**Product**
A bare quadcopter frame kit for survey and inspection crews. They fit their own motors, electronics and battery, and need a frame that carries a useful load and can be repaired on site.

**Volume and maker**
- 2,000 kits a year
- We have access to sheet-metal, machining, printing, moulding, casting, routing, tube, rubber and fastener suppliers.

**Must fit**
- Motors: four M3 screws on a 25 mm circle, or a 19 x 25 mm cross; up to 60 mm across
- Motor diagonal 737 mm; propellers up to 19 inch
- Flight controller: M3 on 30.5 or 45 mm squares
- Battery: 184 x 76 x 72 mm, 2 kg, XT90 plug
- Buyer's motors, propellers and electronics: about 1.1 kg

**Loads**
- 27 N thrust at each motor
- 2 kg payload slung under the frame: 40 N together with the battery
- Hard, level landing at three times all-up weight

**Targets**
- Bare frame no more than 1 kg
- No more than 370 mm high without motors, to suit the transport case
- At least 150 mm free height for the payload
- Stands on a 15° slope, loaded or empty
- Clear electronics bay, 80 x 80 x 30 mm
- Air through all four sides of the bay, but nothing thicker than 4 mm gets in there
- Motor axes within 1° of vertical as assembled, with no adjustment by the buyer
- Motor leads protected from the propellers and from sharp edges

**Service**
- Hand tools only
- Opening the bay must not loosen the arms
- Arms and legs can be replaced one at a time

**Environment**
Outdoor use in dust, damp and sun. Rain flying is not required.

# The design

**What the frame has to carry**

The frame at its 1 kg limit, 1.1 kg of drives and electronics, and 4 kg of battery and payload make about 6.1 kg, or 60 N. Four motors give 4 x 27 = 108 N, so full thrust pulls 1.8 g. A landing at three times weight is 180 N, or 45 N a leg.

Thrust sets the arms. A motor stands 368.5 mm from the centre, so anything holding an arm near the box sees about 7 N m.

**Round arms between two plates**

Opposite motors at 737 mm put neighbours 737/√2 = 521 mm apart. Two 19 inch propellers then clear each other by 38 mm.

A flat arm could be routed from sheet. To match the bending strength of a 20 mm tube with a 1 mm wall, it must be 20 x 9 mm. That is 180 mm² of section against 60, and the motor leads would lie outside. The tube wins, and the leads run in its 18 mm bore.

At the mouth of the root clamp the moment is 27 N x 253.5 mm = 6.8 N m. Over a section modulus of 270 mm³ that is 25 MPa.

One plate with the arms clamped on top would be simpler. But 7.6 N m across a 37 mm wide clamp would bend a 2 mm sheet to about 310 MPa. Two plates with their middles 38 mm apart turn the same moment into 200 N of pull in one and push in the other, shared by four M3 screws in each. The box is therefore two 2 mm plates, 36 mm apart, with the arm clamps filling its corners. An 80 mm square bay fits between the clamps.

**Phenolic laminate for plates and tubes**

Carbon fibre is the first thought, and the kit carries its name and dark colour. For now the parts list has phenolic laminate standing in for it everywhere but in the top plate, and the sums here are for that laminate. It doesn't conduct, so a chafed battery lead can't short to it, and it doesn't screen the radio and satellite receivers. The price is stiffness, which the last section counts, and strength: the top plate is carbon after all.

Plates are routed, with corner radii of 1.5 or 2 mm for the cutter. Tubes are sawn from stock.

**Clamps that set the motors upright**

Bolts through a thin tube would crush it, so both ends are clamped. A plain clamp would leave the buyer to level each motor by eye. Instead each tube has a 4 mm cross hole near both ends, drilled in one jig. Every saddle has a 3.95 mm peg that stands in it. The play is 0.025 mm at a 10 mm radius, or 0.14° an end and about 0.3° in all. The pegs also keep the arm from pulling out.

Two equal halves form each root clamp. Four M2.5 screws of their own close them, so lifting the top plate leaves the arm gripped. The halves stand 0.6 mm apart and the motor collar 0.8 mm, so the screws press on the tube and not on a closed joint. M2.5 screws get 0.15 N m beyond the drag of their lock: 0.15/(0.2 x 0.0025) = 300 N. More would make the nylon creep.

At the root, a shoulder with a 17 mm bore keeps the leads off the tube's cut edge all round. At the motor the shoulder covers only the upper half of the edge.

**The motor's seat**

A mount moulded in one piece with its motor face would need new tooling for each motor pattern. A separate 2 mm routed plate carries the 25 mm circle and the 19 x 25 cross, on a hollow moulded mount. The mount's shoulder stands 33.5 mm from the motor axis and clears a 60 mm motor by 3.5 mm. The plate's screws are countersunk, because the motor covers two of them. The leads drop through a slot in the plate and pass under the shoulder into the tube.

**Battery, payload and legs in one stack**

Payload, battery and bay need at least 150 + 72 + 30 = 252 mm, and the limit is 370. A battery on the roof would raise the centre of gravity and take the receiver's place. It goes on a tray between the legs, 180.5 mm above the ground, with 108 mm between tray and box. The tray also ties the four struts together, so a landing can't spread them.

The struts splay 20° to two skids 315 mm apart. Even with the centre of gravity at the very top, 332 mm up, the frame tips only at atan(157.5/332) = 25°.

Struts and skids are 16 mm tube with a 1 mm wall. In a level hard landing, 45 N acts on a skid 111 mm from the strut's axis: 5 N m over 166 mm³, or 30 MPa.

Each strut stands against a shoulder in its socket, which sits right under a root clamp. The tray's load enters the struts lower down, so a hard landing brings only the box's share up here, about 15 N a strut. It goes into the clamp and hardly bends the open plate. In flight the tray hangs on the grip of the pinch screws, at about 20 N a strut.

**Forty-four nylon mouldings a kit**

That is 88,000 a year, far past printing or milling, so each fitting gets a small mould. Fittings that clamp are PA6-GF30 for stiffness and low creep. The side grilles are plain PA6, since their tongues must bend.

The moulds ask for draft and even walls, and the mass target asks for cored bosses. Root clamps, mounts and caps part at the tube's split face. The leg fittings need side slides for their bores. The skid caps are pressed in EPDM.

Sixteen small grilles close the sides. They are all alike and clip in by thumb. Their 3 mm slots give about 57 cm² of air opening.

**Bought parts and wiring**

The bought parts are stainless and blackened steel screws, brass heat-set inserts, locking nuts and broaching nuts. The top plate's screws are stainless, since blackened steel would rust against carbon in the damp. The broaching nuts sit in the bottom plate, so a leg socket comes off with the box shut. Battery leads and plug pass a 26 mm hole in the bottom plate.

Four 100 mm lengths of 8 mm braided polyester sleeve lie loose in the box, because they go on the buyer's motor leads. A cable tie under each motor plate, where the mount is open, keeps the sleeve in place.

**Assembly and repair**

1. Press the nuts into the bottom plate.
2. Build each arm complete on the bench and screw it to the plate.
3. Add the top plate, then the grilles.
4. Fit the sockets, the first two struts, the tray, and the other two struts.
5. Add the skids, square everything up and tighten the pinch screws.

To change an arm, unclip the grilles, lift the top plate and undo that arm's four clamp screws. To change a leg, loosen that side's tee screws and pull off the skid, then loosen the strut's four pinch screws and draw it down.

**Check against the brief**

- Motor diagonal 737 mm, 19 inch propellers, motor and controller patterns, battery and plug: met. The battery lies front to back, 76 mm wide between leg sockets 119 mm apart.
- Mass: the first budget was 845 g. The pieces add up to an estimated 935 g, with 10 g for carbon in the top plate and 4 g for sleeves and ties. That is over the budget but under 1 kg, and the parts list states it. To be weighed.
- Height: met, 332 mm over the screw heads.
- Payload height: met, 180 mm, and still about 172 with the tray sagging.
- Slope: met, 25°.
- Bay: met, 88 mm square and 36 mm high.
- Side openings: met, 3 mm.
- Motor axes as assembled: 0.3° from peg play. Jig and mould errors are to be tested.
- Lead protection: met with the sleeves on. The lower half of the tube's outer edge is bare, and the slot in the motor plate has square edges, so the leads need a sleeve there. From the top of the plate to the tube's lower edge they run at most 25 + 21 = 46 mm. With 15 mm towards the motor, a 100 mm sleeve still reaches 39 mm into the tube.
- Hand tools (hex keys turn every screw), arms held with the bay open, single arms and legs replaceable: met.
- Thrust of 27 N: to be tested. The arm's 25 MPa is a quarter of what phenolic laminate bears in bending, about 100 MPa. In phenolic the top plate, cut by slots and windows, is estimated to be in doubt from about 30 N. That is only 1.1 times full thrust, and a failure in the air drops 6 kg on whoever is below, so this plate is routed from carbon sheet of the same thickness. Carbon screens radio and conducts, so the aerials and the battery leads have to stand clear of it, and the kit's instructions must say so. The phenolic bottom plate takes the same 200 N an arm, and its stress has to be worked out before release. The mount is estimated at 37 MPa behind the motor plate.
- Battery and payload, 40 N: to be tested. The stress is about 25 MPa if it all acts at the tray's centre.
- Hard landing: to be tested, since the tray then reaches 75 MPa, and more beside its holes. That peak must be calculated first, and the tray made thicker or of carbon if it comes near 100 MPa.
- Dust, damp and sun: not shown. The blackened screws and nuts rust in the damp and must become stainless, the nylon needs a UV-stabilised grade, and the clamps' grip has to be tested on damp parts.

The weak spots follow from thin phenolic:

- At 7 GPa an arm bends about 7.5 mm at full thrust and tilts its motor 2.4° inward.
- The tray sags up to 8 mm under a central 40 N.
- A landing on one skid end puts 180 N x 111 mm on the tube, or 120 MPa, and may break it. That is more than the level landing of the brief, but the frame could then tip over with its propellers turning, so the instructions must tell people to keep away until they stop. The risk itself stays open: carbon skids would bear the stress, and we have yet to ask whether the kit gets them.
- Carbon tube and sheet of the same sizes would fit. The hole for the battery leads would then have to be lined. Until then the sales text says that the tubes, and all plates but the top one, are phenolic laminate.

The model and parts list that follow leave out the lead sleeves and their ties, which the list must still gain, and the buyer's leads. No kit is released without them, or without the two warnings in its instructions.

design.py (build123d, millimetres) builds the pieces and their assembly, and ends with product, the parts list, where each made piece names the folder of its shop programs. Its other words: bodies: what moves as one, the first standing still; joins: how the copies of a body hold; joints: a tree, each at 0 in the pose drawn; flexible: thin and springy; order: each copy with the way it comes from, and how far; show: about six seconds of the product at work; carries: the load of its use; yearly: how many are made in a year; spec: the ratings, loads, sizes and flows of such a product; tools: tool points with their payload.

FILE: design.py
"""Carbon fibre quadcopter frame kit, 737 mm between opposite motors; it is sold bare, without drives or electronics."""

import math

from build123d import *


# ---------------------------------------------------------------- materials and general sizes
CARBON, PHENOLIC = "carbon fibre laminate", "phenolic laminate"
NYLON_GF, NYLON, RUBBER = "PA6-GF30", "PA6", "rubber EPDM"
SHEET = 2  # every plate
TUBE_WALL = 1
WALL = 2  # mouldings
DRAFT, PIN_DRAFT, SHUT_OFF = 1, 0.6, 3  # degrees: on walls, on core pins, and where the mould closes on itself
LEAD_IN, INSIDE_R = 0.5, 1
CORNER_R = 2  # routed corners
M3_HOLE, M3_CLOSE_HOLE, M25_HOLE = 3.4, 3.2, 2.9
M3_INSERT_D, M25_INSERT_D, INSERT_L = 4, 3.5, 4
LUG_R = 3.5  # round an M2.5 insert
# M2.5 screws are tightened to 0.15 N m beyond the drag of their lock (300 N), M3 screws to 0.3 N m (500 N): more makes the nylon creep.
WASHER_T, M25_WASHER_D, M3_WASHER_D = 0.5, 6, 7  # captive on their screws
PRESS_NUT_D, PRESS_NUT_H, PRESS_NUT_HOLE = 5.6, 1.5, 4.2  # M3 broaching nuts; body and shank are equally high
CLAMP_SCREW_L, SOCKET_SCREW_L = 12, 8

# ---------------------------------------------------------------- centre box
WHEELBASE = 737
ARM_Z = 310.5
ARM_ANGLES = (45, 135, 225, 315)
SIDE_ANGLES = (0, 90, 180, 270)
BOX_H = 36  # between the plates
BELLY_Z, ROOF_Z = ARM_Z - BOX_H / 2 - SHEET, ARM_Z + BOX_H / 2
PLATE_W = 170
EAR_W, EAR_FROM, EAR_TO, EAR_RAMP = 175, 52.5, 62.5, 2.5  # the plates widen over the root clamps, beside the grilles
INNER_SCREW, OUTER_SCREW = (59, 40), (83.5, 59.5)  # hold the plates to a root clamp; mirrored about each arm
SMALL_HOLE = 3  # for accessories
STRAP_W = 3
STRAP_SLOTS = ((0, 37, 62), (18.5, 12, 62), (30.5, 28, 59), (43, 24, 47))  # y, from x, to x
ARCH_W, ARCH_FROM, ARCH_TO = 39, 28, 48  # windows in the top plate
RIM_HOLES = ((0, 59), (11, 59), (25, 68), (60, 10))  # in each quarter
ROW_HOLES = (0, 11, 16)  # x, across the middle of top plate and tray; the same to both sides
LEAD_HOLE = 26  # passes the battery leads with their XT90 plug
SIDE_WINDOW_X, SIDE_WINDOW = 34, (10, 22)
TIE_HOLES = ((12, 43), (18, 43), (25, 68))
STACK_PITCHES = (30.5, 45)  # flight controller patterns, M3

GRILLE_PITCH, GRILLES_A_SIDE = 26, 4
GRILLE_W, GRILLE_H, GRILLE_WALL = 25.2, 39.6, 1.6  # its face covers the edges of both plates, and stops on them
GRILLE_RIB, GRILLE_RIB_H, GRILLE_PLAY = 1, 2.5, 0.4  # ribs behind the bars guide it between the plates
GRILLE_XS = [(k - (GRILLES_A_SIDE - 1) / 2) * GRILLE_PITCH for k in range(GRILLES_A_SIDE)]
VENT_W, VENT_H, VENT_PITCH, VENTS = 3, 30.6, 5.6, 4
TAB_AT, TAB_SLOT = 77.5, (10.5, 3)
TAB_W, TAB_L, TAB_H, TAB_LAND, TAB_PLAY = 8.2, 2.7, 0.6, 0.5, 0.1  # ramped barbs that snap into those slots
TONGUE_T, TONGUE_RELIEF, TONGUE_PRESS = 0.7, 0.4, 0.2  # a barb's spring: clear of the plate at its root, pressed back by it at the barb

# ---------------------------------------------------------------- arms; u runs out along an arm, v across it
ARM_D, ARM_L = 20, 255
ARM_FROM = 65
CABLE_BORE, ARM_PLAY = 17, 0.3
PEG_HOLE, PEG_AT = 4, 17  # a cross hole near each end of the tube, drilled in one jig
PEG_D, PEG_H, PEG_EDGE = 3.95, 1.5, 0.3  # a peg in every saddle stands in it: it sets the motor upright and keeps the arm in
ROOT_GAP = 0.6  # open at the stated torque, also on a tube at its lower limit
ROOT_FROM, ROOT_W, ROOT_CORNER = ARM_FROM - WALL, 37, 5
ROOT_NOSE, ROOT_NOSE_D = 115, 23
ROOT_WALL, ROOT_BOSS_R = 1.4, 4
ROOT_INSERT_DEPTH, ROOT_CORE_D = 6, 4.5  # each boss has the seat of an insert, and is cored from the split face
ROOT_SCREW_US, ROOT_SCREW_V, ROOT_LUG_H = (80, 92), 13.5, 5.5  # four screws close the halves on the tube, whether the plates are on or off
ROOT_RIB, ROOT_RIB_W, ROOT_POCKET_TO = 1.2, 19, 102.5
NOSE_POCKET, NOSE_POCKET_END, NOSE_LIP = (27, 16), (22, 11), 4.5

# motor mount; x runs outward from the motor axis, z up from the tube axis
MOUNT_GAP = 0.8  # open at the stated torque, also on a tube at its lower limit; overtightened lugs meet
COLLAR_D, COLLAR_FROM = 24, -82.5
RIDGE_Z = 12.5
COLLAR_FACET, CAP_APEX = (5.5, 11.3), 16  # half width and height where the mount's slope meets the ridge; height at which the cap's slopes would meet
COLLAR_TO = ARM_FROM + ARM_L - WHEELBASE / 2
COLLAR_LUG_XS, COLLAR_LUG_Y, COLLAR_BLEND = (-78.5, -52.5), 14.5, 2
MOUNT_LUG_H, CAP_LUG_H = 6.5, 5.5  # the collar's sides are flat as far as its lugs reach
WASHER_SEAT_D = M25_WASHER_D + 0.5
NECK, SHOULDER, WIDEST, NOSE = (-53, 6), (-44, 19), (16.5, 22.5), (30.5, 18.5)  # x, half width
SHOULDER_R, DECK_CORNER_R = 4, 1.5
STEP_X, STEP_EDGE, STEP_PLAY = -33.5, 1, 0.2
DECK_Z = 9.5
RAIL, DECK_BOSS_H = 2.4, 4.5
DECK_SCREWS = ((-28.8, 15.4), (16, 18))  # flush under the motor
NOSE_WINDOW_W, NOSE_SILL, NOSE_ARCH_W, NOSE_ARCH_H, NOSE_RAMP = 28, 2.2, 11, 2.4, 4
MOTOR_CIRCLE, MOTOR_CROSS, SHAFT_HOLE = 25, 19, 12  # motor seat: 4 x M3 on PCD 25, or 19 x 25
WIRE_SLOT_X, WIRE_SLOT = 23.5, (5.5, 26)
SINK_D = 5.6  # ISO 10642 M2.5

# ---------------------------------------------------------------- landing gear; z of a fitting runs up its strut from the skid axis
LEG_D, SLEEVE_D = 16, 19.6
SPLAY, TRACK = 20, 315
STRUT_Y = INNER_SCREW[1]  # each strut stands under a boss of a root clamp
STRUT_FROM, STRUT_L = 10, 278  # between the shoulders of tee and socket
SKID_L = 320
SLIT = 1.6  # left open in every leg fitting
PINCH_X, PINCH_W, PINCH_R = 11.5, 8, 4.5  # lugs; the width is between head and nut
TRAP_AF, TRAP_H = 5.1, 2  # a pocket on both faces of each pair of lugs, so that the M2.5 nut's whole hexagon is held on either side
TRAP_TURN = 30  # a flat faces the end of the lug, where the melt meets
SOCKET_FROM, SOCKET_SLIT_TO, SOCKET_PINCHES = 250, 284, (255, 269)
SOCKET_BORE = LEG_D + 0.1  # the strut slides home, and is gripped before the lugs meet
FLANGE_W, FLANGE_L, FLANGE_T, FLANGE_EDGE = 28, 36, 4, 4  # its screws go in from below, beside the sleeve
HEAD_POCKET_D = 12.5  # cores the flange and clears a bottom screw's head
CLAMP_FROM, CLAMP_TO, CLAMP_PINCHES = 169, 193, (174, 188)
LEDGE_T, LEDGE_R = 4.5, 4.5
TEE_L, TEE_H = 46, 36
TEE_BORE = LEG_D + 0.2  # the strut's seat has play, so that the screws close the tee on the skid first
SKID_SEAT_W, SKID_SEAT_H = LEG_D - 0.1, LEG_D + 0.5  # oval: it pinches the skid from both sides and leaves it room to give, so that the strut is gripped too
SKID_LEAD_IN_L = 2  # a gentle cone, since the skid springs the tee open
TEE_CORE_D = 13  # leaves the shoulder for the strut
TEE_SCREW_Y, TEE_SCREW_Z, TEE_BOSS_W, TEE_WEB, TEE_RIB = 12, 19, 21, 6, 4
TEE_HOLE = 2.7  # at the slit; its draft widens it outward
TEE_GRIP = 16  # from the head, which stands proud on the outer side, to the nut in its pocket; the screw passes the nut's locking ring
CAP_D, CAP_L, CAP_END, CAP_EDGE = 28, 26, 4, 2.5
CAP_GROOVE_D, CAP_GROOVE_DEPTH, CAP_GROOVE_PITCH, CAP_GROOVES = 2.4, 0.9, 7.5, 3
CAP_BORE = LEG_D - 1  # over the ribs, which the skid squeezes
CAP_HOLLOW_D, CAP_RIB, CAP_RIBS = 22, 2.2, 8
SKID_Z = CAP_D / 2

TRAY_Z = 180.5  # underside
TRAY_W, TRAY_D = 180, 118
TRAY_WAIST_D, TRAY_WAIST_W, TRAY_WAIST_RAMP = 104, 92, 6
TRAY_RECESS_X, TRAY_RECESS_Y, TRAY_RECESS_RAMP = 76, 14, 7
TRAY_SCREW_X, TRAY_SCREW_DY = 84, 11
TRAY_NOTCH_R = 12.5  # clears the sleeves
TRAY_HOLES = ((17.5, 45), (23, 45), (31, 45), (36.5, 45), (3.5, 38), (15, 38), (27, 38), (36.5, 38), (23, 30), (36.5, 30), (73, 53))


# ---------------------------------------------------------------- places
def tan(degrees):
    return math.tan(math.radians(degrees))


def quarters(points):
    """The points and their mirror images in both axes."""
    return sorted({(sx * x, sy * y) for x, y in points for sx in (1, -1) for sy in (1, -1)})


def both_sides(half):
    """A closed outline from its half at +y."""
    return [*half, *[(x, -y) for x, y in reversed(half) if y]]


def on_arm(x, y):
    """A point of the centre plates, as u and v of the arm that passes it."""
    return (x + y) / math.sqrt(2), (x - y) / math.sqrt(2)


def strut_x(z):
    """How far out the strut's axis lies at a height."""
    return TRACK / 2 - (z - SKID_Z) * tan(SPLAY)


PLATE_SCREWS = quarters([p for x, y in (INNER_SCREW, OUTER_SCREW) for p in ((x, y), (y, x))])
FLANGE_X = round(strut_x(BELLY_Z))
FLANGE_HOLES = [(FLANGE_X + dx, dy) for dx, dy in quarters([(FLANGE_W / 2 - FLANGE_EDGE, FLANGE_L / 2 - FLANGE_EDGE)])]
FLANGE_SEAT = FLANGE_T - tan(PIN_DRAFT) * (FLANGE_L / 2 - FLANGE_EDGE)  # its thickness under a screw
SOCKET_SCREWS = quarters([(x, STRUT_Y + dy) for x, dy in FLANGE_HOLES])
LEDGE_HOLES = [(TRAY_SCREW_X, side * TRAY_SCREW_DY) for side in (1, -1)]
TRAY_SCREWS = quarters([(x, STRUT_Y + dy) for x, dy in LEDGE_HOLES])
ROOT_HOLES = [(u, side * v) for u, v in (on_arm(*INNER_SCREW), on_arm(*OUTER_SCREW)) for side in (1, -1)]
ROOT_SCREWS = [(u, side * ROOT_SCREW_V) for u in ROOT_SCREW_US for side in (1, -1)]
COLLAR_LUGS = [(x, side * COLLAR_LUG_Y) for x in COLLAR_LUG_XS for side in (1, -1)]
DECK_HOLES = [(x, side * y) for x, y in DECK_SCREWS for side in (1, -1)]
TEE_SCREWS = [(side * TEE_SCREW_Y, TEE_SCREW_Z) for side in (1, -1)]
LEG = Location((TRACK / 2, 0, SKID_Z), (0, -SPLAY, 0))


def level(z):
    """The level plane at a height of the frame, as a leg fitting sees it."""
    return Plane(LEG.inverse() * Pos(0, 0, z))


BASE = (Align.CENTER, Align.CENTER, Align.MIN)
TOP = (Align.CENTER, Align.CENTER, Align.MAX)
FLIP = Rot(180, 0, 0)


# ---------------------------------------------------------------- plates
def centre_outline():
    """Outline, screw holes and grille slots that both centre plates share."""
    edge, ear = PLATE_W / 2, EAR_W / 2
    eighth = [(edge, EAR_FROM), (ear, EAR_FROM + EAR_RAMP), (ear, EAR_TO)]
    corner = eighth + [(y, x) for x, y in reversed(eighth)]
    with BuildSketch() as plan:
        Polygon(*[Vector(p).rotate(Axis.Z, a) for a in SIDE_ANGLES for p in corner], align=None)
        fillet(plan.vertices(), CORNER_R)
        with Locations(*PLATE_SCREWS):
            Circle(M3_CLOSE_HOLE / 2, mode=Mode.SUBTRACT)
        with PolarLocations(TAB_AT, len(SIDE_ANGLES)):
            with Locations(*[(0, y) for y in GRILLE_XS]):
                SlotOverall(*TAB_SLOT, rotation=90, mode=Mode.SUBTRACT)
    return plan.sketch


def make_top_plate():
    with BuildPart() as plate:
        extrude(centre_outline(), SHEET)
        with BuildSketch():  # strap slots
            for y, start, end in STRAP_SLOTS:
                with Locations(*quarters([((start + end) / 2, y)])):
                    SlotOverall(end - start, STRAP_W)
        extrude(amount=SHEET, mode=Mode.SUBTRACT)
        with BuildSketch() as windows:  # arched cable windows
            with BuildLine():
                arch = ThreePointArc((-ARCH_W / 2, ARCH_TO), (0, ARCH_FROM), (ARCH_W / 2, ARCH_TO))
                Line(arch @ 1, arch @ 0)
            make_face()
            fillet(windows.vertices(), CORNER_R)
            mirror(about=Plane.XZ)
        extrude(amount=SHEET, mode=Mode.SUBTRACT)
        with Locations(*quarters([*RIM_HOLES, *[(x, 0) for x in ROW_HOLES]])):
            Hole(SMALL_HOLE / 2)
        with PolarLocations(TAB_AT, len(SIDE_ANGLES)):  # between the grille slots
            with GridLocations(0, GRILLE_PITCH, 1, GRILLES_A_SIDE - 1):
                Hole(SMALL_HOLE / 2)
    return plate.part


def make_bottom_plate():
    with BuildPart() as plate:
        extrude(centre_outline(), SHEET)
        with BuildSketch():  # ways for the battery leads
            Circle(LEAD_HOLE / 2)
            with GridLocations(2 * SIDE_WINDOW_X, 0, 2, 1):
                RectangleRounded(*SIDE_WINDOW, CORNER_R)
        extrude(amount=SHEET, mode=Mode.SUBTRACT)
        with Locations(*SOCKET_SCREWS):
            Hole(PRESS_NUT_HOLE / 2)
        with Locations(*quarters([(pitch / 2, pitch / 2) for pitch in STACK_PITCHES])):
            Hole(M3_HOLE / 2)
        with Locations(*quarters(TIE_HOLES)):
            Hole(SMALL_HOLE / 2)
    return plate.part


def make_battery_tray():
    w, d = TRAY_W / 2, TRAY_D / 2
    quarter = [(TRAY_RECESS_X, TRAY_RECESS_Y), (w, TRAY_RECESS_Y + TRAY_RECESS_RAMP), (w, d), (TRAY_WAIST_W / 2 + TRAY_WAIST_RAMP, d), (TRAY_WAIST_W / 2, TRAY_WAIST_D / 2)]
    with BuildPart() as tray:
        with BuildSketch() as plan:
            Polygon(*both_sides(quarter + [(-x, y) for x, y in reversed(quarter)]), align=None)
            with Locations(*quarters([(strut_x(TRAY_Z), STRUT_Y)])):
                Circle(TRAY_NOTCH_R, mode=Mode.SUBTRACT)
            fillet(plan.vertices(), CORNER_R)
        extrude(amount=SHEET)
        with Locations(*TRAY_SCREWS):
            Hole(M3_HOLE / 2)
        with Locations(*quarters([*TRAY_HOLES, *[(x, 0) for x in ROW_HOLES]])):
            Hole(SMALL_HOLE / 2)
    return tray.part


def deck_half_width(x):
    """Half the mount's width, between its shoulder and its widest place."""
    return SHOULDER[1] + (x - SHOULDER[0]) * (WIDEST[1] - SHOULDER[1]) / (WIDEST[0] - SHOULDER[0])


def make_motor_plate():
    start = STEP_X + STEP_PLAY
    with BuildPart() as plate:
        with BuildSketch() as plan:
            Polygon(*both_sides([NOSE, WIDEST, (start, deck_half_width(start))]), align=None)
            fillet(plan.vertices(), DECK_CORNER_R)
            with GridLocations(2 * WIRE_SLOT_X, 0, 2, 1):
                RectangleRounded(*WIRE_SLOT, DECK_CORNER_R, mode=Mode.SUBTRACT)
            with GridLocations(0, (MOTOR_CIRCLE + MOTOR_CROSS) / 2, 1, 2):
                SlotCenterToCenter((MOTOR_CIRCLE - MOTOR_CROSS) / 2, M3_CLOSE_HOLE, rotation=90, mode=Mode.SUBTRACT)
        extrude(amount=SHEET)
        Hole(SHAFT_HOLE / 2)
        with PolarLocations(MOTOR_CIRCLE / 2, 4, 45):
            Hole(M3_CLOSE_HOLE / 2)
        with PolarLocations(MOTOR_CROSS / 2, 2):
            Hole(M3_CLOSE_HOLE / 2)
        with Locations(*[(x, y, SHEET) for x, y in DECK_HOLES]):
            CounterSinkHole(M25_HOLE / 2, SINK_D / 2, counter_sink_angle=90)
    return plate.part


# ---------------------------------------------------------------- tubes
def tube(diameter, length):
    with BuildPart() as stock:
        with BuildSketch():
            Circle(diameter / 2)
            Circle(diameter / 2 - TUBE_WALL, mode=Mode.SUBTRACT)
        extrude(amount=length)
    return stock.part


def make_arm_tube():
    with BuildPart() as arm:
        add(tube(ARM_D, ARM_L))
        with Locations(*[Plane.YZ * Pos(0, z) for z in (PEG_AT, ARM_L - PEG_AT)]):
            Hole(PEG_HOLE / 2)
    return arm.part


def make_strut():
    return tube(LEG_D, STRUT_L)


def make_skid():
    return tube(LEG_D, SKID_L)


# ---------------------------------------------------------------- mouldings of the centre box
def leaning(x, z, degrees):
    """The plane across an arm through x and z, whose top leans outward by the draft."""
    return Plane(origin=(x, 0, z), x_dir=(0, 1, 0), z_dir=(1, 0, -tan(degrees)))


def arm_bore(mouth, shoulder, through):
    """The seat of an arm tube, along x: a lead-in at its mouth, a shoulder, and the cable way beyond."""
    way = math.copysign(1, shoulder - mouth)
    r = ARM_D / 2
    with BuildPart() as bore:
        with BuildSketch():
            Polygon((mouth - way, 0), (mouth - way, r + LEAD_IN), (mouth, r + LEAD_IN), (mouth + way * LEAD_IN, r), (shoulder, r), (shoulder, CABLE_BORE / 2), (through, CABLE_BORE / 2), (through, 0), align=None)
        revolve(axis=Axis.X)
    return bore.part


def peg(x):
    """Hangs from the crown of a saddle into the tube's cross hole."""
    with BuildPart() as pin:
        with BuildSketch(Plane.XY.offset(ARM_D / 2)):
            with Locations((x, 0)):
                Circle(PEG_D / 2)
        extrude(amount=-PEG_H, taper=PIN_DRAFT)
        chamfer(pin.faces().sort_by(Axis.Z)[0].edges(), PEG_EDGE)
    return pin.part


def root_plan():
    """The root clamp from above: it fills the cut corner of the plates and reaches in along the arm."""
    corner, ear = on_arm(EAR_W / 2, EAR_TO), on_arm(EAR_W / 2, EAR_FROM)
    return both_sides([corner, ear, (ear[0] - ear[1] + ROOT_W / 2, ROOT_W / 2), (ROOT_FROM + ROOT_CORNER, ROOT_W / 2), (ROOT_FROM, ROOT_W / 2 - ROOT_CORNER)])


def root_pockets():
    """Cores a root clamp half out from the side that the plate covers."""
    top_z, floor_z = BOX_H / 2, ROOT_GAP / 2 + ROOT_WALL
    with BuildPart() as core_out:
        with BuildSketch(Plane.XY.offset(top_z)) as pockets:
            with Locations((ARM_FROM, 0)):
                Rectangle(ROOT_POCKET_TO - ARM_FROM, ROOT_W - 2 * ROOT_WALL, align=(Align.MIN, Align.CENTER))
            with Locations(*[(u - ROOT_BOSS_R, v + math.copysign(ROOT_BOSS_R, v)) for u, v in ROOT_HOLES[:2]]):  # inner bosses, run fully into their corners
                RectangleRounded(4 * ROOT_BOSS_R, 4 * ROOT_BOSS_R, ROOT_BOSS_R, mode=Mode.SUBTRACT)
            with Locations(*ROOT_HOLES[2:]):
                Circle(ROOT_BOSS_R, mode=Mode.SUBTRACT)
            fillet(pockets.vertices().filter_by(lambda v: min(abs(v.X - ARM_FROM), abs(v.X - ROOT_POCKET_TO), abs(abs(v.Y) + ROOT_WALL - ROOT_W / 2)) < 0.01), INSIDE_R)
        extrude(amount=floor_z - top_z, taper=DRAFT)
        Cylinder(ARM_D / 2 + ROOT_WALL, 2 * ROOT_NOSE, rotation=(0, 90, 0), mode=Mode.SUBTRACT)
        with BuildSketch(Plane.XY.offset(ROOT_LUG_H)):  # lugs for the clamp screws, from saddle to wall
            with Locations(*[(u, 0) for u in ROOT_SCREW_US]):
                Rectangle(2 * LUG_R, ROOT_W)
        extrude(amount=-ROOT_LUG_H, taper=-DRAFT, mode=Mode.SUBTRACT)
        with BuildSketch(Plane.XY.offset(top_z)):  # ribs that tie each pair of lugs across the saddle
            with Locations(*[(u, 0) for u in ROOT_SCREW_US]):
                Rectangle(ROOT_RIB, ROOT_RIB_W)
        extrude(amount=-top_z, taper=-PIN_DRAFT, mode=Mode.SUBTRACT)
    return core_out.part


def boss_cores():
    """The holes under a root clamp's inserts, from the split face."""
    with BuildPart() as cores:
        with BuildSketch(Plane.XY.offset(ROOT_GAP / 2)):
            with Locations(*ROOT_HOLES):
                Circle(ROOT_CORE_D / 2)
        extrude(amount=(BOX_H - ROOT_GAP) / 2 - ROOT_INSERT_DEPTH, taper=PIN_DRAFT)
    return cores.part


def make_root_clamp():
    """One half of a root clamp; the same piece lies above and below the tube. Each plate is screwed down on four inserts in it."""
    split_z, top_z = ROOT_GAP / 2, BOX_H / 2
    with BuildPart() as half:
        with BuildSketch(Plane.XY.offset(split_z)) as plan:
            Polygon(*root_plan(), align=None)
            fillet(plan.vertices().filter_by(lambda v: v.X < ROOT_POCKET_TO), CORNER_R)
        extrude(amount=top_z - split_z, taper=DRAFT)
        add(root_nose(half.faces().sort_by(Axis.X)[-1]))
        add(root_pockets(), mode=Mode.SUBTRACT)
        add(nose_pocket(), mode=Mode.SUBTRACT)
        add(arm_bore(ROOT_NOSE, ARM_FROM - ARM_PLAY, ROOT_FROM - 1), mode=Mode.SUBTRACT)
        add(peg(ARM_FROM + PEG_AT))
        add(boss_cores(), mode=Mode.SUBTRACT)
        with Locations(*[(u, v, top_z) for u, v in ROOT_HOLES]):
            Hole(M3_INSERT_D / 2, ROOT_INSERT_DEPTH)
        with Locations(*[(u, v, ROOT_LUG_H) for u, v in ROOT_SCREWS]):  # only the lower half takes inserts here
            CounterBoreHole(M25_HOLE / 2, M25_INSERT_D / 2, INSERT_L)
    return half.part


def root_nose(corner_face):
    """Draws the square corner of the box in to the round tube: a pyramid whose edges a cone takes off."""
    corner = corner_face.bounding_box()
    start, reach = corner.min.X, math.hypot(corner.size.Y, BOX_H) / 2 + LEAD_IN
    with BuildPart() as nose:
        with BuildSketch(Plane.YZ.offset(ROOT_NOSE)) as tip:
            with Locations((0, ROOT_GAP / 2)):
                Trapezoid(ROOT_NOSE_D, (ROOT_NOSE_D - ROOT_GAP) / 2, 90 - DRAFT, align=(Align.CENTER, Align.MIN))
        loft([corner_face, tip.sketch.face()], ruled=True)
        with Locations(Plane.YZ.offset(start)):
            Cone(reach, ROOT_NOSE_D / 2 + LEAD_IN, ROOT_NOSE - start, rotation=(0, 0, -90), align=BASE, mode=Mode.INTERSECT)
    return nose.part


def nose_pocket():
    """Hollows the root clamp's nose from the split face."""
    with BuildPart() as pocket:
        for plane, width, height in ((leaning(ROOT_POCKET_TO + ROOT_WALL, 0, DRAFT), *NOSE_POCKET), (leaning(ROOT_NOSE - NOSE_LIP, 0, -DRAFT), *NOSE_POCKET_END)):
            with BuildSketch(plane):
                Trapezoid(width, height, 90 - SHUT_OFF, align=(Align.CENTER, Align.MIN))
        loft(ruled=True)
    return pocket.part


def make_side_grille():
    """A vented clip, pushed in between the plates by thumb and freed by pressing its top barb down through the slot; z points out of the box, y up."""
    catch = TAB_AT + TAB_SLOT[1] / 2 - TAB_PLAY - PLATE_W / 2
    root, press, tip = BOX_H / 2 - TONGUE_RELIEF, BOX_H / 2 + TONGUE_PRESS, BOX_H / 2 - TAB_PLAY
    with BuildPart() as grille:
        with BuildSketch():
            Rectangle(GRILLE_W, GRILLE_H)
        extrude(amount=GRILLE_WALL, taper=DRAFT)
        with BuildSketch(Plane.XY.offset(GRILLE_WALL)):
            with GridLocations(VENT_PITCH, 0, VENTS, 1):
                RectangleRounded(VENT_W, VENT_H, 0.5)
        extrude(amount=-GRILLE_WALL, taper=DRAFT, mode=Mode.SUBTRACT)
        with BuildSketch():  # a rib behind each bar; the outer two reach to the plates
            with GridLocations(VENT_PITCH, 0, VENTS - 1, 1):
                Rectangle(GRILLE_RIB, VENT_H)
            with GridLocations(VENTS * VENT_PITCH, 0, 2, 1):
                Rectangle(GRILLE_RIB, BOX_H - GRILLE_PLAY)
        extrude(amount=-GRILLE_RIB_H, taper=DRAFT)
        with BuildSketch(Plane.YZ):  # spring tongues with their barbs, drawn free
            outside = [(root, 0), (press, catch), (press + TAB_H, catch), (press + TAB_H, catch - TAB_LAND / 2), (tip, catch - TAB_L)]
            Polygon(*outside, (tip - TAB_LAND, catch - TAB_L), (tip - TAB_LAND - TAB_L * tan(DRAFT), catch), (root - TONGUE_T, 0), align=None)
            mirror(about=Plane.YZ)
        extrude(amount=TAB_W / 2, both=True)
    return grille.part


# ---------------------------------------------------------------- motor mount
def half_collar(lug_h, faceted):
    """One half of the collar round the tube, with four lugs blended into its flat sides, before the bore."""
    split_z = MOUNT_GAP / 2
    knee = COLLAR_D / 2 - (lug_h - split_z) * tan(DRAFT)
    with BuildPart() as collar:
        with BuildSketch(Plane.XY.offset(split_z)) as plan:
            with Locations((COLLAR_FROM - 1, 0)):
                Rectangle(COLLAR_TO - COLLAR_FROM + 2, COLLAR_D, align=(Align.MIN, Align.CENTER))
            with Locations(*[(x, 0) for x in COLLAR_LUG_XS]):
                SlotCenterToCenter(2 * COLLAR_LUG_Y, 2 * LUG_R, rotation=90)
            fillet(plan.vertices().filter_by(lambda v: COLLAR_LUG_XS[0] < v.X < COLLAR_LUG_XS[1] and abs(v.Y) < COLLAR_LUG_Y - 1), COLLAR_BLEND)
        extrude(amount=lug_h - split_z, taper=DRAFT)
        with BuildSketch(Plane.YZ.offset(COLLAR_FROM)) as crown:
            if faceted:
                Polygon((knee, lug_h), COLLAR_FACET, (-COLLAR_FACET[0], COLLAR_FACET[1]), (-knee, lug_h), align=None)
            else:
                Polygon((knee, lug_h), (0, CAP_APEX), (-knee, lug_h), align=None)
                fillet(crown.vertices().sort_by(Axis.Y)[-1], COLLAR_D / 2)
        extrude(amount=COLLAR_TO - COLLAR_FROM)
        split(bisect_by=leaning(COLLAR_TO - 0.05, split_z, -2 * DRAFT), keep=Keep.BOTTOM)
    return collar.part


def mount_room():
    """The hollow under shoulder and motor plate, with four bosses hanging in it."""
    split_z = MOUNT_GAP / 2
    with BuildPart() as room:
        with BuildSketch(Plane.XY.offset(split_z)) as plan:
            Polygon(*both_sides([(NOSE[0] - RAIL, NOSE[1] - RAIL + 0.5), (WIDEST[0], WIDEST[1] - RAIL), (SHOULDER[0] + RAIL, SHOULDER[1] - RAIL), (COLLAR_TO + WALL, ARM_D / 2 + 1.5)]), align=None)
            fillet(plan.vertices(), INSIDE_R)
        extrude(amount=RIDGE_Z - WALL - split_z, taper=SHUT_OFF)
        with BuildSketch(Plane.XY.offset(DECK_Z - DECK_BOSS_H)):
            with Locations(*[(x, y + math.copysign(LUG_R, y)) for x, y in DECK_HOLES]):
                SlotCenterToCenter(2 * LUG_R, 2 * LUG_R, rotation=90)
        extrude(amount=DECK_BOSS_H + WALL, taper=-SHUT_OFF, mode=Mode.SUBTRACT)
    return room.part


def nose_arch(z):
    """The line of the bar under the nose's window, with its feet at a height."""
    return [(-NOSE_ARCH_W / 2 - NOSE_RAMP, z), (-NOSE_ARCH_W / 2, z + NOSE_ARCH_H), (NOSE_ARCH_W / 2, z + NOSE_ARCH_H), (NOSE_ARCH_W / 2 + NOSE_RAMP, z)]


def make_motor_mount():
    split_z, top_z = MOUNT_GAP / 2, RIDGE_Z
    with BuildPart() as mount:
        with BuildSketch(Plane.XY.offset(split_z)) as plan:  # rails, shoulder, and a flat ridge along the collar
            Polygon(*both_sides([NOSE, WIDEST, SHOULDER, NECK, (COLLAR_FROM - 1, NECK[1])]), align=None)
            fillet(plan.vertices().filter_by(lambda v: COLLAR_FROM < v.X < STEP_X), SHOULDER_R)
            fillet(plan.vertices().filter_by(lambda v: v.X > 0), DECK_CORNER_R)
        extrude(amount=top_z - split_z, taper=DRAFT)
        crown = mount.faces().sort_by(Axis.Z)[-1]
        chamfer(crown.edges().filter_by(lambda e: e.center().X > COLLAR_FROM), STEP_EDGE)
        add(half_collar(MOUNT_LUG_H, faceted=True))
        with BuildSketch(Plane.XY.offset(split_z)):  # the outer lugs run into the shoulder with a radius, since all thrust passes here
            add(plan.sketch_local)
            with Locations((COLLAR_LUG_XS[1], 0)):
                SlotCenterToCenter(2 * COLLAR_LUG_Y, 2 * LUG_R, rotation=90)
            offset(amount=COLLAR_BLEND)
            offset(amount=-COLLAR_BLEND)
        extrude(amount=MOUNT_LUG_H - split_z, taper=DRAFT)
        split(bisect_by=leaning(COLLAR_FROM + 0.05, split_z, 2 * DRAFT))
        with BuildSketch(Plane.XZ):  # step down to the seat of the motor plate
            Polygon((STEP_X, DECK_Z), (NOSE[0] + 1, DECK_Z), (NOSE[0] + 1, top_z + 1), (STEP_X - tan(SHUT_OFF) * (top_z + 1 - DECK_Z), top_z + 1), align=None)
        extrude(amount=WIDEST[1] + 1, both=True, mode=Mode.SUBTRACT)
        add(mount_room(), mode=Mode.SUBTRACT)
        add(arm_bore(COLLAR_FROM, COLLAR_TO + ARM_PLAY, SHOULDER[0]), mode=Mode.SUBTRACT)
        add(peg(COLLAR_TO - PEG_AT))
        with BuildSketch(Plane.YZ.offset(NOSE[0] + 1)):  # window in the nose, over an arched bar
            sill, flare = split_z + NOSE_SILL, tan(2 * SHUT_OFF) * DECK_Z
            Polygon((-NOSE_WINDOW_W / 2, sill), *nose_arch(sill), (NOSE_WINDOW_W / 2, sill), (NOSE_WINDOW_W / 2 + flare, top_z), (-NOSE_WINDOW_W / 2 - flare, top_z), align=None)
            Polygon(*reversed(nose_arch(split_z)), align=None)
        extrude(amount=-2 * RAIL - 1, mode=Mode.SUBTRACT)
        with BuildSketch(Plane.XY.offset(MOUNT_LUG_H)):  # flat seats for the washers, let into the collar's slopes
            with Locations(*COLLAR_LUGS):
                Circle(WASHER_SEAT_D / 2)
        extrude(amount=WALL, taper=-SHUT_OFF, mode=Mode.SUBTRACT)
        with Locations(*COLLAR_LUGS):
            Hole(M25_HOLE / 2)
        with Locations(*DECK_HOLES):
            Hole(M25_INSERT_D / 2)
    return mount.part


def make_mount_cap():
    """The lower half of the collar; it is modelled with its saddle facing down."""
    with BuildPart() as cap:
        add(half_collar(CAP_LUG_H, faceted=False))
        split(bisect_by=leaning(COLLAR_FROM + 0.05, MOUNT_GAP / 2, 2 * DRAFT))
        add(arm_bore(COLLAR_FROM, COLLAR_TO + 1, COLLAR_TO + 2), mode=Mode.SUBTRACT)
        add(peg(COLLAR_TO - PEG_AT))
        with Locations(*[(x, y, CAP_LUG_H) for x, y in COLLAR_LUGS]):  # the screws pull the inserts onto a shoulder
            CounterBoreHole(M25_HOLE / 2, M25_INSERT_D / 2, INSERT_L)
    return cap.part


# ---------------------------------------------------------------- leg fittings
def nut_trap(depth):
    """The pocket for an M2.5 nut, which bears at z = 0."""
    with BuildPart() as trap:
        with BuildSketch():
            RegularPolygon(TRAP_AF / 2, 6, major_radius=False, rotation=TRAP_TURN)
        extrude(amount=depth + 1, taper=-DRAFT)
    return trap.part


def pinch_sleeve(start, end, slit_to, pinches, taper=0):
    """A sleeve for a strut, slit on its outer side between pairs of lugs, before the bore."""
    with BuildPart() as sleeve:
        with BuildSketch(Plane.XY.offset(start)):
            Circle((SLEEVE_D + tan(taper) * (end - start)) / 2)
        extrude(amount=end - start, taper=taper)
        with BuildSketch(Plane.XZ):
            with Locations(*[(PINCH_X - PINCH_R, z) for z in pinches]):
                SlotCenterToCenter(2 * PINCH_R, 2 * PINCH_R)
        extrude(amount=PINCH_W / 2 + TRAP_H, both=True, taper=DRAFT)
        with Locations(*[Plane.XZ * Pos(PINCH_X, z) for z in pinches]):
            Hole(M25_HOLE / 2)
            with Locations(Pos(0, 0, PINCH_W / 2), FLIP * Pos(0, 0, PINCH_W / 2)):
                add(nut_trap(TRAP_H), mode=Mode.SUBTRACT)
        with Locations((0, 0, start)):
            Box(SLEEVE_D, SLIT, slit_to - start, align=(Align.MIN, Align.CENTER, Align.MIN), mode=Mode.SUBTRACT)
    return sleeve.part


def shelf(seat, half_plan, corner, thickness):
    """A slab under a level seat, with round outer corners; its underside rises toward both ends, for draft."""
    reach = max(y for x, y in half_plan)
    with BuildPart() as slab:
        with BuildSketch(seat) as plan:
            Polygon(*both_sides(half_plan), align=None)
            fillet(plan.vertices().filter_by(lambda v: abs(v.Y) > reach - 1), corner)
        extrude(amount=-thickness - 1)
        with BuildSketch(Plane(seat.origin, x_dir=seat.y_dir, z_dir=seat.x_dir)):
            Polygon((-2 * reach, 1), (-2 * reach, 2 * reach * tan(PIN_DRAFT) - thickness), (0, -thickness), (2 * reach, 2 * reach * tan(PIN_DRAFT) - thickness), (2 * reach, 1), align=None)
        extrude(amount=TRACK, mode=Mode.INTERSECT)
    return slab.part


def leg_bore(diameter, mouth, end, through=False):
    """The seat of a 16 mm tube along z, with a lead-in at each open end."""
    way, r = math.copysign(1, end - mouth), diameter / 2
    far = [(r, end - way * LEAD_IN), (r + LEAD_IN, end)] if through else [(r, end)]
    with BuildPart() as bore:
        with BuildSketch(Plane.XZ):
            Polygon((0, mouth), (r + LEAD_IN, mouth), (r, mouth + way * LEAD_IN), *far, (0, end), align=None)
        revolve(axis=Axis.Z)
    return bore.part


def make_leg_socket(drilled=True):
    seat, shoulder = level(BELLY_Z), STRUT_FROM + STRUT_L
    reach, bulge = FLANGE_W / 2, tan(DRAFT) * FLANGE_L / 2
    flange = [(FLANGE_X + reach + bulge, 0), (FLANGE_X + reach, FLANGE_L / 2), (FLANGE_X - reach, FLANGE_L / 2), (FLANGE_X - reach - bulge, 0)]
    with BuildPart() as socket:
        add(pinch_sleeve(SOCKET_FROM, shoulder + SLEEVE_D, SOCKET_SLIT_TO, SOCKET_PINCHES))
        split(bisect_by=seat, keep=Keep.BOTTOM)
        add(shelf(seat, flange, FLANGE_EDGE, FLANGE_T))  # under the bottom plate
        add(leg_bore(SOCKET_BORE, SOCKET_FROM, shoulder), mode=Mode.SUBTRACT)
        with BuildSketch(Plane.XY.offset(shoulder)):
            Circle(HEAD_POCKET_D / 2)
        extrude(amount=SLEEVE_D, taper=-DRAFT, mode=Mode.SUBTRACT)
        if drilled:
            with Locations(seat):
                with Locations(*FLANGE_HOLES):
                    Hole(M3_HOLE / 2, FLANGE_T)
    return socket.part


def make_tray_clamp(drilled=True):
    seat, reach, inner = level(TRAY_Z), TRAY_SCREW_DY + LEDGE_R, TRAY_SCREW_X - LEDGE_R
    ledge = [(strut_x(TRAY_Z), LEG_D / 2), (TRAY_SCREW_X + LEDGE_R, reach), (inner, reach), (inner - tan(DRAFT) * reach, 0)]
    with BuildPart() as clamp:
        add(pinch_sleeve(CLAMP_FROM, CLAMP_TO, CLAMP_TO, CLAMP_PINCHES, PIN_DRAFT))
        add(shelf(seat, ledge, LEDGE_R, LEDGE_T))  # carries the tray
        add(leg_bore(LEG_D, CLAMP_FROM, CLAMP_TO, through=True), mode=Mode.SUBTRACT)
        if drilled:
            with Locations(seat):
                with Locations(*LEDGE_HOLES):
                    Hole(M3_INSERT_D / 2, LEDGE_T)
    return clamp.part


def skid_seat():
    """The tee's oval seat for the skid, along y, with a round lead-in at both ends."""
    mouth = SKID_SEAT_H / 2 + LEAD_IN
    with BuildPart() as seat:
        with BuildSketch(Plane.XZ):
            Ellipse(SKID_SEAT_W / 2, SKID_SEAT_H / 2)
        extrude(amount=TEE_L / 2, both=True)
        with Locations(Plane.XZ.offset(TEE_L / 2)):
            Cone(mouth - 2 * LEAD_IN, mouth, SKID_LEAD_IN_L, align=TOP)
        mirror(about=Plane.XZ)
    return seat.part


def make_skid_tee():
    """One piece, slit from the skid upward: its two screws close it on strut and skid together."""
    with BuildPart() as tee:
        Cylinder(SLEEVE_D / 2, TEE_L, rotation=(90, 0, 0))
        Cylinder(SLEEVE_D / 2 - 0.1, TEE_H, align=BASE)
        with BuildSketch(Plane.YZ):  # gussets
            Polygon((TEE_L / 2 - 2, 0), (TEE_L / 2 - 2, SLEEVE_D / 2 - 1), (LEG_D / 2, TEE_H - 4), (-LEG_D / 2, TEE_H - 4), (2 - TEE_L / 2, SLEEVE_D / 2 - 1), (2 - TEE_L / 2, 0), align=None)
        extrude(amount=TEE_WEB / 2, both=True, taper=DRAFT)
        with BuildSketch(Plane.YZ):  # screw bosses
            with Locations(*TEE_SCREWS):
                Circle(PINCH_R)
        extrude(amount=TEE_BOSS_W / 2, both=True, taper=DRAFT)
        with BuildSketch(Plane.YZ):  # a rib between them, round the sleeve
            with Locations((0, TEE_SCREW_Z)):
                Rectangle(2 * TEE_SCREW_Y, TEE_RIB)
        extrude(amount=TEE_BOSS_W / 2, both=True, taper=DRAFT)
        add(skid_seat(), mode=Mode.SUBTRACT)
        add(leg_bore(TEE_BORE, TEE_H, STRUT_FROM), mode=Mode.SUBTRACT)
        Cylinder(TEE_CORE_D / 2, TEE_H, align=BASE, mode=Mode.SUBTRACT)
        Box(SLIT, TEE_L, TEE_H, align=BASE, mode=Mode.SUBTRACT)
        with BuildSketch(Plane.YZ):
            with Locations(*TEE_SCREWS):
                Circle(TEE_HOLE / 2)
        extrude(amount=TEE_BOSS_W / 2, both=True, taper=-PIN_DRAFT, mode=Mode.SUBTRACT)
        with Locations(*[Plane.YZ * Pos(*p, TEE_BOSS_W / 2 - TEE_GRIP) * FLIP for p in TEE_SCREWS]):
            add(nut_trap(TEE_BOSS_W - TEE_GRIP), mode=Mode.SUBTRACT)
    return tee.part


def make_skid_cap():
    """Its mouth is at z = 0."""
    with BuildPart() as cap:
        Cylinder(CAP_D / 2, CAP_L, align=BASE)
        fillet(cap.edges().filter_by(GeomType.CIRCLE), CAP_EDGE)
        with BuildSketch(Plane.XZ):  # grooves between the ribs
            with Locations((CAP_D / 2 + CAP_GROOVE_D / 2 - CAP_GROOVE_DEPTH, CAP_L / 2)):
                with GridLocations(0, CAP_GROOVE_PITCH, 1, CAP_GROOVES):
                    Circle(CAP_GROOVE_D / 2)
        revolve(axis=Axis.Z, mode=Mode.SUBTRACT)
        with BuildSketch():  # hollow between the ribs that grip the skid
            Circle(CAP_HOLLOW_D / 2)
            with PolarLocations(CAP_HOLLOW_D / 2, CAP_RIBS):
                Rectangle(CAP_HOLLOW_D - CAP_BORE + 1, CAP_RIB, mode=Mode.SUBTRACT)
        extrude(amount=CAP_L - CAP_END, mode=Mode.SUBTRACT)
        Cylinder(CAP_BORE / 2, CAP_L - CAP_END, align=BASE, mode=Mode.SUBTRACT)
        Cone(CAP_BORE / 2 + 2 * LEAD_IN, CAP_BORE / 2 - LEAD_IN, 3 * LEAD_IN, align=BASE, mode=Mode.SUBTRACT)
    return cap.part


# ---------------------------------------------------------------- standard parts
def screw(d, length, head, key, key_from, key_to):
    """A socket screw, from the profile of its head; the shank points to -z."""
    tip, start = 0.12 * d, head[0][1]
    with BuildPart() as part:
        with BuildSketch(Plane.XZ):
            Polygon((0, -length), (d / 2 - tip, -length), (d / 2, tip - length), (d / 2, start), *[p for p in head if p != (d / 2, start)], (0, key_to), align=None)
        revolve(axis=Axis.Z)
        with BuildSketch(Plane.XY.offset(key_from)):
            RegularPolygon(key / 2, 6, major_radius=False)
        extrude(amount=key_to - key_from, mode=Mode.SUBTRACT)
    return part.part


def button_screw(length):  # ISO 7380 M3
    return screw(3, length, [(2.85, 0), (2.85, 0.25), (2.6, 0.66), (2, 1.25), (1.2, 1.65)], 2, 0.6, 1.65)


def cap_screw(length):  # ISO 4762 M2.5
    return screw(2.5, length, [(2.25, 0), (2.25, 2.25), (2.05, 2.5)], 2, 1.2, 2.5)


def washer_screw(d, length, head_d, key, washer_d):  # ISO 4762 with a captive washer to ISO 10644, which bears at z = 0
    top, edge = WASHER_T + d, 0.1 * d
    head = [(washer_d / 2, 0), (washer_d / 2, WASHER_T), (head_d / 2, WASHER_T), (head_d / 2, top - edge), (head_d / 2 - edge, top)]
    return screw(d, length - WASHER_T, head, key, top - d / 2, top)


def sunk_screw(length):  # ISO 10642 M2.5
    return screw(2.5, length, [(1.25, -1.55), (SINK_D / 2, 0)], 1.5, -1.1, 0)


def lock_nut(d, flats, hex_h, height):  # ISO 10511
    with BuildPart() as nut:
        with BuildSketch():
            RegularPolygon(flats / 2, 6, major_radius=False)
        extrude(amount=hex_h)
        with Locations((0, 0, hex_h)):
            Cone(flats / 2 - 0.15, 0.4 * flats, height - hex_h, align=BASE)
        Hole(d / 2)
    return nut.part


def press_nut():  # M3 broaching nut for laminates; its knurled shank points to -z
    with BuildPart() as nut:
        Cylinder(PRESS_NUT_D / 2, PRESS_NUT_H, align=BASE)
        Cylinder(PRESS_NUT_HOLE / 2, PRESS_NUT_H, align=TOP)
        Hole(1.5)
    return nut.part


def insert(d, outside):  # brass, heat-set
    with BuildPart() as bush:
        Cylinder(outside / 2, INSERT_L, align=TOP)
        Hole(d / 2)
    return bush.part

# ---------------------------------------------------------------- where the copies stand
ARMS = [Location((0, 0, ARM_Z), (0, 0, a)) for a in ARM_ANGLES]
MOUNTS = [arm * Pos(WHEELBASE / 2, 0, 0) for arm in ARMS]
SIDES = [Rot(0, 0, 0), Rot(0, 0, 180)]  # right, left
STRUTS = [Pos(0, y, 0) * side * LEG for side in SIDES for y in (STRUT_Y, -STRUT_Y)]  # rear before front
GRILLES = [Rot(0, 0, a) * Location((x, -PLATE_W / 2, ARM_Z), (90, 0, 0)) for a in SIDE_ANGLES for x in GRILLE_XS]
PINCHES = [strut * Location((PINCH_X, 0, z), (90 if strut.position.X * strut.position.Y < 0 else -90, 0, 0)) for strut in STRUTS for z in (*SOCKET_PINCHES, *CLAMP_PINCHES)]  # heads away from the other strut, so that a straight driver reaches the rear ones too
TEE_BOLTS = [strut * Plane.YZ.location * Pos(p) for strut in STRUTS for p in TEE_SCREWS]
ROOT_HALVES = [arm * turn for turn in (FLIP, Rot()) for arm in ARMS]  # lower before upper
ROOT_INSERTS = [half * Pos(u, v, BOX_H / 2) for half in ROOT_HALVES for u, v in ROOT_HOLES]
SOCKET_BOLTS = [strut * level(BELLY_Z).location * Pos(p) for strut in STRUTS for p in FLANGE_HOLES]
LEDGE_INSERTS = [strut * level(TRAY_Z).location * Pos(p) for strut in STRUTS for p in LEDGE_HOLES]

if __name__ == "__main__":
    top_plate, bottom_plate, battery_tray, motor_plate = make_top_plate(), make_bottom_plate(), make_battery_tray(), make_motor_plate()
    arm_tube, strut, skid = make_arm_tube(), make_strut(), make_skid()
    root_clamp, side_grille, motor_mount, mount_cap = make_root_clamp(), make_side_grille(), make_motor_mount(), make_mount_cap()
    leg_socket, tray_clamp, skid_tee, skid_cap = make_leg_socket(), make_tray_clamp(), make_skid_tee(), make_skid_cap()
    plate_screw, deck_screw = button_screw(6), sunk_screw(6)
    clamp_screw, socket_screw = washer_screw(2.5, CLAMP_SCREW_L, 4.5, 2, M25_WASHER_D), washer_screw(3, SOCKET_SCREW_L, 5.5, 2.5, M3_WASHER_D)
    pinch_screw, tee_screw = cap_screw(12), cap_screw(20)
    socket_nut, m25_nut = press_nut(), lock_nut(2.5, 5, 2, 2.75)
    m3_insert, m25_insert = insert(3, M3_INSERT_D), insert(2.5, M25_INSERT_D)
    assembly = Compound(children=[
        Pos(0, 0, BELLY_Z) * bottom_plate,  # Bottom plate-1
        Pos(0, 0, ROOF_Z) * top_plate,  # Top plate-1
        *[place * root_clamp for place in ROOT_HALVES],  # Root clamp
        *[place * side_grille for place in GRILLES],  # Side grille
        *[arm * Location((ARM_FROM, 0, 0), (0, 90, 0)) * arm_tube for arm in ARMS],  # Arm tube
        *[place * motor_mount for place in MOUNTS],  # Motor mount
        *[place * FLIP * mount_cap for place in MOUNTS],  # Mount cap
        *[place * Pos(0, 0, DECK_Z) * motor_plate for place in MOUNTS],  # Motor plate
        *[place * leg_socket for place in STRUTS],  # Leg socket
        *[place * Pos(0, 0, STRUT_FROM) * strut for place in STRUTS],  # Strut
        *[place * tray_clamp for place in STRUTS],  # Tray clamp
        Pos(0, 0, TRAY_Z) * battery_tray,  # Battery tray-1
        *[place * skid_tee for place in STRUTS],  # Skid tee
        *[side * LEG * Location((0, SKID_L / 2, 0), (90, 0, 0)) * skid for side in SIDES],  # Skid
        *[Location((x, 0, SKID_Z), (turn, 0, 0)) * Pos(0, 0, SKID_L / 2 + CAP_END - CAP_L) * skid_cap for x in (TRACK / 2, -TRACK / 2) for turn in (-90, 90)],  # Skid cap
        *[place * m3_insert for place in ROOT_INSERTS],  # Root insert
        *[place * Pos(0, 0, SHEET) * plate_screw for place in ROOT_INSERTS[:16]],  # Bottom screw, thread lock
        *[place * Pos(0, 0, SHEET) * plate_screw for place in ROOT_INSERTS[16:]],  # Top screw, thread lock
        *[arm * Pos(u, v, -ROOT_LUG_H) * FLIP * m25_insert for arm in ARMS for u, v in ROOT_SCREWS],  # Root clamp insert
        *[arm * Pos(u, v, ROOT_LUG_H) * clamp_screw for arm in ARMS for u, v in ROOT_SCREWS],  # Root clamp screw, thread lock
        *[place * Pos(0, 0, SHEET) * socket_nut for place in SOCKET_BOLTS],  # Socket nut
        *[place * Pos(0, 0, -FLANGE_SEAT) * FLIP * socket_screw for place in SOCKET_BOLTS],  # Socket screw, thread lock
        *[place * m3_insert for place in LEDGE_INSERTS],  # Tray insert
        *[place * Pos(0, 0, SHEET) * plate_screw for place in LEDGE_INSERTS],  # Tray screw, thread lock
        *[place * Pos(x, y, DECK_Z) * m25_insert for place in MOUNTS for x, y in DECK_HOLES],  # Mount insert
        *[place * Pos(x, y, DECK_Z + SHEET) * deck_screw for place in MOUNTS for x, y in DECK_HOLES],  # Motor plate screw, thread lock
        *[place * Pos(x, y, -CAP_LUG_H) * FLIP * m25_insert for place in MOUNTS for x, y in COLLAR_LUGS],  # Collar insert
        *[place * Pos(x, y, MOUNT_LUG_H) * clamp_screw for place in MOUNTS for x, y in COLLAR_LUGS],  # Collar screw, thread lock
        *[place * Pos(0, 0, PINCH_W / 2) * pinch_screw for place in PINCHES],  # Pinch screw
        *[place * FLIP * Pos(0, 0, PINCH_W / 2) * Rot(0, 0, TRAP_TURN) * m25_nut for place in PINCHES],  # Pinch nut
        *[place * Pos(0, 0, TEE_BOSS_W / 2) * tee_screw for place in TEE_BOLTS],  # Tee screw
        *[place * FLIP * Pos(0, 0, TEE_GRIP - TEE_BOSS_W / 2) * Rot(0, 0, TRAP_TURN) * m25_nut for place in TEE_BOLTS],  # Tee nut
    ])


# ---------------------------------------------------------------- the product
def copies(name, count, first=1):
    return [f"{name}-{k}" for k in range(first, first + count)]


def fitted(small, each, hosts, kind):
    """Joins of small parts that are shared out in turn among their hosts."""
    return [[copy, host, kind] for k, host in enumerate(hosts) for copy in copies(small, each, 1 + k * each)]


def put(names, way, travel):
    return {"put": names if isinstance(names, list) else [names], "from": list(way), "travel": travel}


def made(folder, material, finish):
    return {"folder": folder, "material": material, "finish": finish}


UP, DOWN, FRONT, REAR = (0, 0, 1), (0, 0, -1), (0, -1, 0), (0, 1, 0)
DOWN_STRUT = [-Plane(place).z_dir for place in STRUTS]
OUT_OF_LEG = [Plane(place).x_dir for place in STRUTS]


def with_inserts(name, host, *inserts):
    return {"group": name, "steps": [{"put": [host]}, *inserts]}


def arm_steps(k):
    """An arm is built whole on the bench, lying on its two ends, and is then screwed to the bottom plate."""
    n, first = k + 1, 1 + 4 * k
    plate = [put(f"Motor plate-{n}", UP, 10), put(copies("Motor plate screw, thread lock", 4, first), UP, 12)]
    steps = [
        {"put": [f"Arm tube-{n}"]},
        with_inserts(f"cap {n}", f"Mount cap-{n}", put(copies("Collar insert", 4, first), DOWN, 15)), put(f"@cap {n}", DOWN, 25),
        with_inserts(f"mount {n}", f"Motor mount-{n}", put(copies("Mount insert", 4, first), UP, 10), *plate), put(f"@mount {n}", UP, 25),
        put(copies("Collar screw, thread lock", 4, first), UP, 20),
        with_inserts(f"lower half {n}", f"Root clamp-{n}", put(copies("Root insert", 4, first) + copies("Root clamp insert", 4, first), DOWN, 20)), put(f"@lower half {n}", DOWN, 25),
        with_inserts(f"upper half {n}", f"Root clamp-{n + 4}", put(copies("Root insert", 4, first + 16), UP, 10)), put(f"@upper half {n}", UP, 25),
        put(copies("Root clamp screw, thread lock", 4, first), UP, 30),
    ]
    return [{"group": f"arm {n}", "steps": steps}, put(f"@arm {n}", UP, 45), put(copies("Bottom screw, thread lock", 4, first), DOWN, 10)]


def socket_steps(k):
    return [put(f"Leg socket-{k + 1}", DOWN, 20), put(copies("Socket screw, thread lock", 4, 1 + 4 * k), DOWN, 12)]


def tray_steps():
    steps = [{"put": ["Battery tray-1"]}]
    for k in range(4):
        clamp = [{"put": [f"Tray clamp-{k + 1}"]}, put(copies("Tray insert", 2, 1 + 2 * k), UP, 6)]
        steps += [{"group": f"tray clamp {k + 1}", "steps": clamp}, put(f"@tray clamp {k + 1}", DOWN_STRUT[k], 30), put(copies("Tray screw, thread lock", 2, 1 + 2 * k), UP, 8)]
    return [{"group": "tray", "steps": steps}, put("@tray", DOWN_STRUT[0], 200)]


def skid_steps(side):
    n, k = side + 1, 2 * side
    steps = [{"put": [f"Skid-{n}"]}, put(f"Skid tee-{k + 1}", REAR, 150), put(f"Skid tee-{k + 2}", FRONT, 150), put(f"Skid cap-{k + 1}", REAR, 30), put(f"Skid cap-{k + 2}", FRONT, 30)]
    return [{"group": f"skid {n}", "steps": steps}, put(f"@skid {n}", DOWN_STRUT[k], 40), put(copies("Tee nut", 4, 1 + 4 * side), -OUT_OF_LEG[k], 8), put(copies("Tee screw", 4, 1 + 4 * side), OUT_OF_LEG[k], 25)]


def pinch_steps(k):
    heads, nuts = (REAR, FRONT) if STRUTS[k].position.Y > 0 else (FRONT, REAR)
    return [put(copies("Pinch nut", 4, 1 + 4 * k), nuts, 8), put(copies("Pinch screw", 4, 1 + 4 * k), heads, 16)]


def bought(name, finish, male, d, pitch, start, end):
    return {"bought": name, "material": "stainless steel 304", "finish": finish, "threads": [{"male": male, "d": d, "pitch": pitch, "from": [0, 0, start], "to": [0, 0, end]}]}


CARBON_LOOK, MOULDED_LOOK, BLACK_STEEL, BRIGHT_STEEL = "#38383a plastic", "#262628 plastic", "blackened steel", "stainless steel"
CLAMP_SCREW = bought(f"socket cap screw M2.5x{CLAMP_SCREW_L} with captive washer, ISO 10644", BRIGHT_STEEL, True, 2.5, 0.45, 0, WASHER_T - CLAMP_SCREW_L)

product = {
    "name": "Carbon fibre quadcopter frame kit, 737 mm",
    "yearly": 2000,
    "pieces": {
        "Top plate": made("top_plate", CARBON, CARBON_LOOK),
        "Bottom plate": made("bottom_plate", PHENOLIC, CARBON_LOOK),
        "Battery tray": made("battery_tray", PHENOLIC, CARBON_LOOK),
        "Motor plate": made("motor_plate", PHENOLIC, CARBON_LOOK),
        "Arm tube": made("arm_tube", PHENOLIC, CARBON_LOOK),
        "Strut": made("strut", PHENOLIC, CARBON_LOOK),
        "Skid": made("skid", PHENOLIC, CARBON_LOOK),
        "Root clamp": made("root_clamp", NYLON_GF, MOULDED_LOOK),
        "Side grille": {**made("side_grille", NYLON, MOULDED_LOOK), "flexible": True},  # a clip with two spring tongues
        "Motor mount": made("motor_mount", NYLON_GF, MOULDED_LOOK),
        "Mount cap": made("mount_cap", NYLON_GF, MOULDED_LOOK),
        "Leg socket": made("leg_socket", NYLON_GF, MOULDED_LOOK),
        "Tray clamp": made("tray_clamp", NYLON_GF, MOULDED_LOOK),
        "Skid tee": made("skid_tee", NYLON_GF, MOULDED_LOOK),
        "Skid cap": made("skid_cap", RUBBER, "black rubber"),
        "Root insert": {"bought": "INSERT M3x4"},
        "Bottom screw, thread lock": {"bought": "ISO7380 M3x6", "finish": BRIGHT_STEEL},
        "Top screw, thread lock": {"bought": "ISO7380 M3x6", "finish": BRIGHT_STEEL},  # blackened steel would rust against carbon
        "Root clamp insert": {"bought": "INSERT M2.5x4"},
        "Root clamp screw, thread lock": CLAMP_SCREW,
        "Socket nut": bought("broaching nut M3 with knurled shank, for laminates", BRIGHT_STEEL, False, 3, 0.5, PRESS_NUT_H, -PRESS_NUT_H),
        "Socket screw, thread lock": bought(f"socket cap screw M3x{SOCKET_SCREW_L} with captive washer, ISO 10644", BRIGHT_STEEL, True, 3, 0.5, 0, WASHER_T - SOCKET_SCREW_L),
        "Tray insert": {"bought": "INSERT M3x4"},
        "Tray screw, thread lock": {"bought": "ISO7380 M3x6", "finish": BLACK_STEEL},
        "Mount insert": {"bought": "INSERT M2.5x4"},
        "Motor plate screw, thread lock": {"bought": "ISO10642 M2.5x6", "finish": BLACK_STEEL},
        "Collar insert": {"bought": "INSERT M2.5x4"},
        "Collar screw, thread lock": CLAMP_SCREW,
        "Pinch screw": {"bought": "ISO4762 M2.5x12", "finish": BRIGHT_STEEL},
        "Pinch nut": {"bought": "ISO10511 M2.5", "finish": BRIGHT_STEEL},
        "Tee screw": {"bought": "ISO4762 M2.5x20", "finish": BLACK_STEEL},
        "Tee nut": {"bought": "ISO10511 M2.5", "finish": BLACK_STEEL},
    },
    "bodies": {"frame": ["Bottom plate-1"]},
    "joins": [
        *fitted("Root insert", 4, copies("Root clamp", 8), "press"),
        *fitted("Root clamp insert", 4, copies("Root clamp", 4), "press"),
        *fitted("Tray insert", 2, copies("Tray clamp", 4), "press"),
        *fitted("Mount insert", 4, copies("Motor mount", 4), "press"),
        *fitted("Collar insert", 4, copies("Mount cap", 4), "press"),
        *fitted("Socket nut", 16, ["Bottom plate-1"], "press"),
        *[[grille, plate, "snap"] for grille in copies("Side grille", 16) for plate in ("Bottom plate-1", "Top plate-1")],
        *fitted("Skid cap", 2, copies("Skid", 2), "press"),
        *fitted("Skid tee", 2, copies("Skid", 2), "clamp"),
        *[[f"{fitting}-{n}", f"Strut-{n}", "clamp"] for fitting in ("Leg socket", "Tray clamp", "Skid tee") for n in range(1, 5)],
    ],
    "joints": [],  # the arms don't fold, and the four rotor axes come with the motors that the buyer fits
    "order": [
        {"put": ["Bottom plate-1"]},
        put(copies("Socket nut", 16), UP, 10),
        *[step for k in range(4) for step in arm_steps(k)],
        put("Top plate-1", UP, 15),
        put(copies("Top screw, thread lock", 16), UP, 10),
        *[put(copies("Side grille", GRILLES_A_SIDE, 1 + GRILLES_A_SIDE * k), Vector(FRONT).rotate(Axis.Z, a), 15) for k, a in enumerate(SIDE_ANGLES)],
        *[step for k in range(4) for step in socket_steps(k)],
        put(copies("Strut", 2), DOWN_STRUT[0], 45),
        *tray_steps(),
        put(copies("Strut", 2, 3), DOWN_STRUT[2], 125),
        *[step for side in range(2) for step in skid_steps(side)],
        *[step for k in range(4) for step in pinch_steps(k)],
    ],
    "show": [],  # nothing on the bare frame moves
    "carries": [{"on": ["Battery tray-1"], "newtons": 40}],  # a 2 kg battery and 2 kg of payload
    "tools": [{"on": "Battery tray-1", "at": [0, 0, TRAY_Z], "payload_kg": 2}],  # hangs under the tray
    "spec": {
        "grams": 935,
        "size": [None, None, 332],
        "mates": [[plate, f"PCD {MOTOR_CIRCLE}"] for plate in copies("Motor plate", 4)],
        "loads": [{"on": plate, "newtons": 27, "way": list(UP), "at": list((place * Pos(0, 0, DECK_Z + SHEET)).position)} for plate, place in zip(copies("Motor plate", 4), MOUNTS)],  # full thrust
    },
}
